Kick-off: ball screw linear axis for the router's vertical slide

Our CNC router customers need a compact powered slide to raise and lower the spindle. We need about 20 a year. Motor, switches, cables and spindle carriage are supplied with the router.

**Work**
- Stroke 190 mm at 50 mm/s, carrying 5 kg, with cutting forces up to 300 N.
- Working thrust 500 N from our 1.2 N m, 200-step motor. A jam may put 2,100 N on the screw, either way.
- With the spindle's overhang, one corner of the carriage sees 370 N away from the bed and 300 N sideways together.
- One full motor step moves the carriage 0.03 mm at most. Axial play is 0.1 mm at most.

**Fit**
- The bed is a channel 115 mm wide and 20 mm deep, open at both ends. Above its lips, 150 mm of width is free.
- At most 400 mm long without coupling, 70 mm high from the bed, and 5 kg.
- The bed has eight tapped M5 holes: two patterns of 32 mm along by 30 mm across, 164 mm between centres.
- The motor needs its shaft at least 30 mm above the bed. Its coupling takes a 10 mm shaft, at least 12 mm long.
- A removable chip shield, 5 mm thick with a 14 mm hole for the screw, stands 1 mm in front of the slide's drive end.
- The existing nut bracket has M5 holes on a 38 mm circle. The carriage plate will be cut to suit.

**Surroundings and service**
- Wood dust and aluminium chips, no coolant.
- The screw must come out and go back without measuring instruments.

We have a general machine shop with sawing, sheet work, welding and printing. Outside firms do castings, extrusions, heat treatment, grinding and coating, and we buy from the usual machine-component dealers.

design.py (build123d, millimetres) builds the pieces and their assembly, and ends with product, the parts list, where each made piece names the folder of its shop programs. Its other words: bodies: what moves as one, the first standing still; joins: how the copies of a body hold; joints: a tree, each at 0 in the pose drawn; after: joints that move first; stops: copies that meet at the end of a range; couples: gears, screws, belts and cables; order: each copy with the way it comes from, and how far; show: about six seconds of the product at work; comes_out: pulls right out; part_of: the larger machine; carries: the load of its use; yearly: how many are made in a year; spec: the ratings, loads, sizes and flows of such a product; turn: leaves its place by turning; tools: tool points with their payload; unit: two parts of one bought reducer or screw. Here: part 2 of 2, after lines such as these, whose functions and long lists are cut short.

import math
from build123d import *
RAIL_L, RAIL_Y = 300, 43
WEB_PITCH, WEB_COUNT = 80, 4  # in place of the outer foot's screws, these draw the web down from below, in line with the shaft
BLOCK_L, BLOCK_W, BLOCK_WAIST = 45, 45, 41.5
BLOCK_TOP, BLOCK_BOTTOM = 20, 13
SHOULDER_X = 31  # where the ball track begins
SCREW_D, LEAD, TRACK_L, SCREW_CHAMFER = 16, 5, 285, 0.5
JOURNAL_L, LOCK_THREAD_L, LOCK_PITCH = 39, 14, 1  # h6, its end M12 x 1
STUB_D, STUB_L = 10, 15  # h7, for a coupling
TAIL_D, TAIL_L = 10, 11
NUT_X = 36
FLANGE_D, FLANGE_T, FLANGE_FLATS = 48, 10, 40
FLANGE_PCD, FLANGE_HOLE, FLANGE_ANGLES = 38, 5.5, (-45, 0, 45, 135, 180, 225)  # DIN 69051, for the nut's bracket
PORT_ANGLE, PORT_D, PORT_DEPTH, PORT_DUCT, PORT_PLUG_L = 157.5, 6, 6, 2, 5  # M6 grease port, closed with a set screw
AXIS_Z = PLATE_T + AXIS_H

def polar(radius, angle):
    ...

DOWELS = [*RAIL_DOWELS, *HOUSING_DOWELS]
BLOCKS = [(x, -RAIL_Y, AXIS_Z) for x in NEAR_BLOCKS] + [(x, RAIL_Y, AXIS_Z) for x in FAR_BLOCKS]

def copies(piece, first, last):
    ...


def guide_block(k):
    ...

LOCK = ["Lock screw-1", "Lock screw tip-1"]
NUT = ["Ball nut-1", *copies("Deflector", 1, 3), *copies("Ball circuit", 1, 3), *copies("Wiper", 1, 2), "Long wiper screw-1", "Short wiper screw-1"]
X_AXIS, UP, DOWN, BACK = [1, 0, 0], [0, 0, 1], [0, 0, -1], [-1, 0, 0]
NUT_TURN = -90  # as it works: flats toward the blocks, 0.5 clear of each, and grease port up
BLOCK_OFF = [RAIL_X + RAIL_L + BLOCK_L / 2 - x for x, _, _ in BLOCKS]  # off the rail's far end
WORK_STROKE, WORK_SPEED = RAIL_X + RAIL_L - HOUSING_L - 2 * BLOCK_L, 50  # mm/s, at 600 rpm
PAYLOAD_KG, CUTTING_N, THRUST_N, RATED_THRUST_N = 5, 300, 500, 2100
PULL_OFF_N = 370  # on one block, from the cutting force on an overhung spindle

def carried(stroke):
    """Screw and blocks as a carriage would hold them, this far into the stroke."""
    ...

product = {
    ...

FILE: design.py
    "order": [
        {"put": ["Base plate-1"]},
        {"put": copies("Dowel", 1, len(DOWELS)), "from": UP, "travel": 15},
        *[step for k, side in enumerate(("Near", "Far"), 1) for step in (
            {"group": f"{side} rail", "steps": [
                {"put": [f"{side} rail support-1"]},
                {"put": [f"Guide shaft-{k}"], "from": UP, "travel": 20},
                {"put": copies("Shaft screw", 2 * k - 1, 2 * k), "from": DOWN, "travel": 30},
            ]},
            {"put": [f"@{side} rail"], "from": UP, "travel": 30},
            {"put": copies("Foot screw", 3 * k - 2, 3 * k), "from": UP, "travel": 40},
            {"put": copies("Web screw", WEB_COUNT * (k - 1) + 1, WEB_COUNT * k), "from": DOWN, "travel": 30},
        )],
        {"group": "cover", "steps": [{"put": ["Bearing cover-1"]}, {"put": ["Shaft seal-2"], "from": X_AXIS, "travel": 10}]},
        {"group": "fixed support", "steps": [
            {"put": ["Fixed housing-1"]},
            {"put": ["Shaft seal-1"], "from": BACK, "travel": 15},
            *[{"put": [f"Bearing outer ring-{k}", f"Bearing balls-{k}", f"Bearing inner ring-{k}"], "from": X_AXIS, "travel": 25} for k in (1, 2)],
            {"put": ["@cover"], "from": X_AXIS, "travel": 15},
            {"put": copies("Cover screw", 1, 4), "from": X_AXIS, "travel": 15},
        ]},
        {"group": "drive", "steps": [
            {"put": ["Ball screw-1", *NUT]},
            {"put": ["Port plug-1"], "from": [0, *polar(1, PORT_ANGLE)], "travel": 15},
            {"put": ["Short collar-1"], "from": BACK, "travel": 60},
            {"put": ["@fixed support"], "from": BACK, "travel": 60},
            {"put": ["Long collar-1"], "from": BACK, "travel": 40},
            {"put": ["Lock nut-1"], "from": BACK, "travel": 35},  # with the screw's far journal held in a collet
            {"put": LOCK, "from": DOWN, "travel": 25},
        ]},
        *[{"put": guide_block(k), "from": X_AXIS, "travel": off + 20} for k, off in enumerate(BLOCK_OFF, 1)],
        {"put": copies("Stop disc", 1, 2), "from": X_AXIS, "travel": 20},
        {"put": copies("Stop screw", 1, 2), "from": X_AXIS, "travel": 30},
        {"put": ["@drive"], "from": UP, "travel": 50},  # last, once the blocks' play is set
        {"put": copies("Housing screw", 1, 2), "from": UP, "travel": 55},
    ],
    "show": [
        {"move": {"nut.turn": NUT_TURN}, "seconds": 0.5},
        {"move": carried(0), "seconds": 0.7},
        {"move": carried(WORK_STROKE), "seconds": WORK_STROKE / WORK_SPEED, "steady": True},
        {"move": carried(WORK_STROKE * 2 / 3), "seconds": WORK_STROKE / 3 / WORK_SPEED, "steady": True},
    ],
    "tools": [{"on": "Ball nut-1", "at": [NUT_X + FLANGE_T, 0, AXIS_Z], "payload_kg": PAYLOAD_KG}],
    "carries": [{"on": copies("Block housing", 1, 4), "newtons": 10 * PAYLOAD_KG + CUTTING_N}],
    "spec": {
        "grams": 4200,
        "size": [STUB_L + JOURNAL_L + TRACK_L + TAIL_L, 2 * RAIL_Y + BLOCK_W, AXIS_Z + BLOCK_TOP],
        "mates": [["Ball nut-1", f"PCD {FLANGE_PCD}"]],
        "work": [{"drive": "screw", "by": "motor", "out": "nut.slide", "travel": WORK_STROKE, "newtons": THRUST_N, "rated": 1200}],  # the router's 1.2 N m stepper on the stub
        "loads": [
            {"on": "Ball screw-1", "newtons": RATED_THRUST_N, "way": X_AXIS, "at": [SHOULDER_X, 0, AXIS_Z]},
            {"on": "Ball screw-1", "newtons": RATED_THRUST_N, "way": BACK, "at": [SHOULDER_X, 0, AXIS_Z]},
            {"on": "Block housing-1", "newtons": PULL_OFF_N, "way": UP, "at": [*BLOCKS[0][:2], AXIS_Z + BLOCK_TOP]},
            *[{"on": "Block housing-1", "newtons": CUTTING_N, "way": [0, side, 0], "at": [*BLOCKS[0][:2], AXIS_Z + BLOCK_TOP]} for side in (-1, 1)],
        ],
    },
}
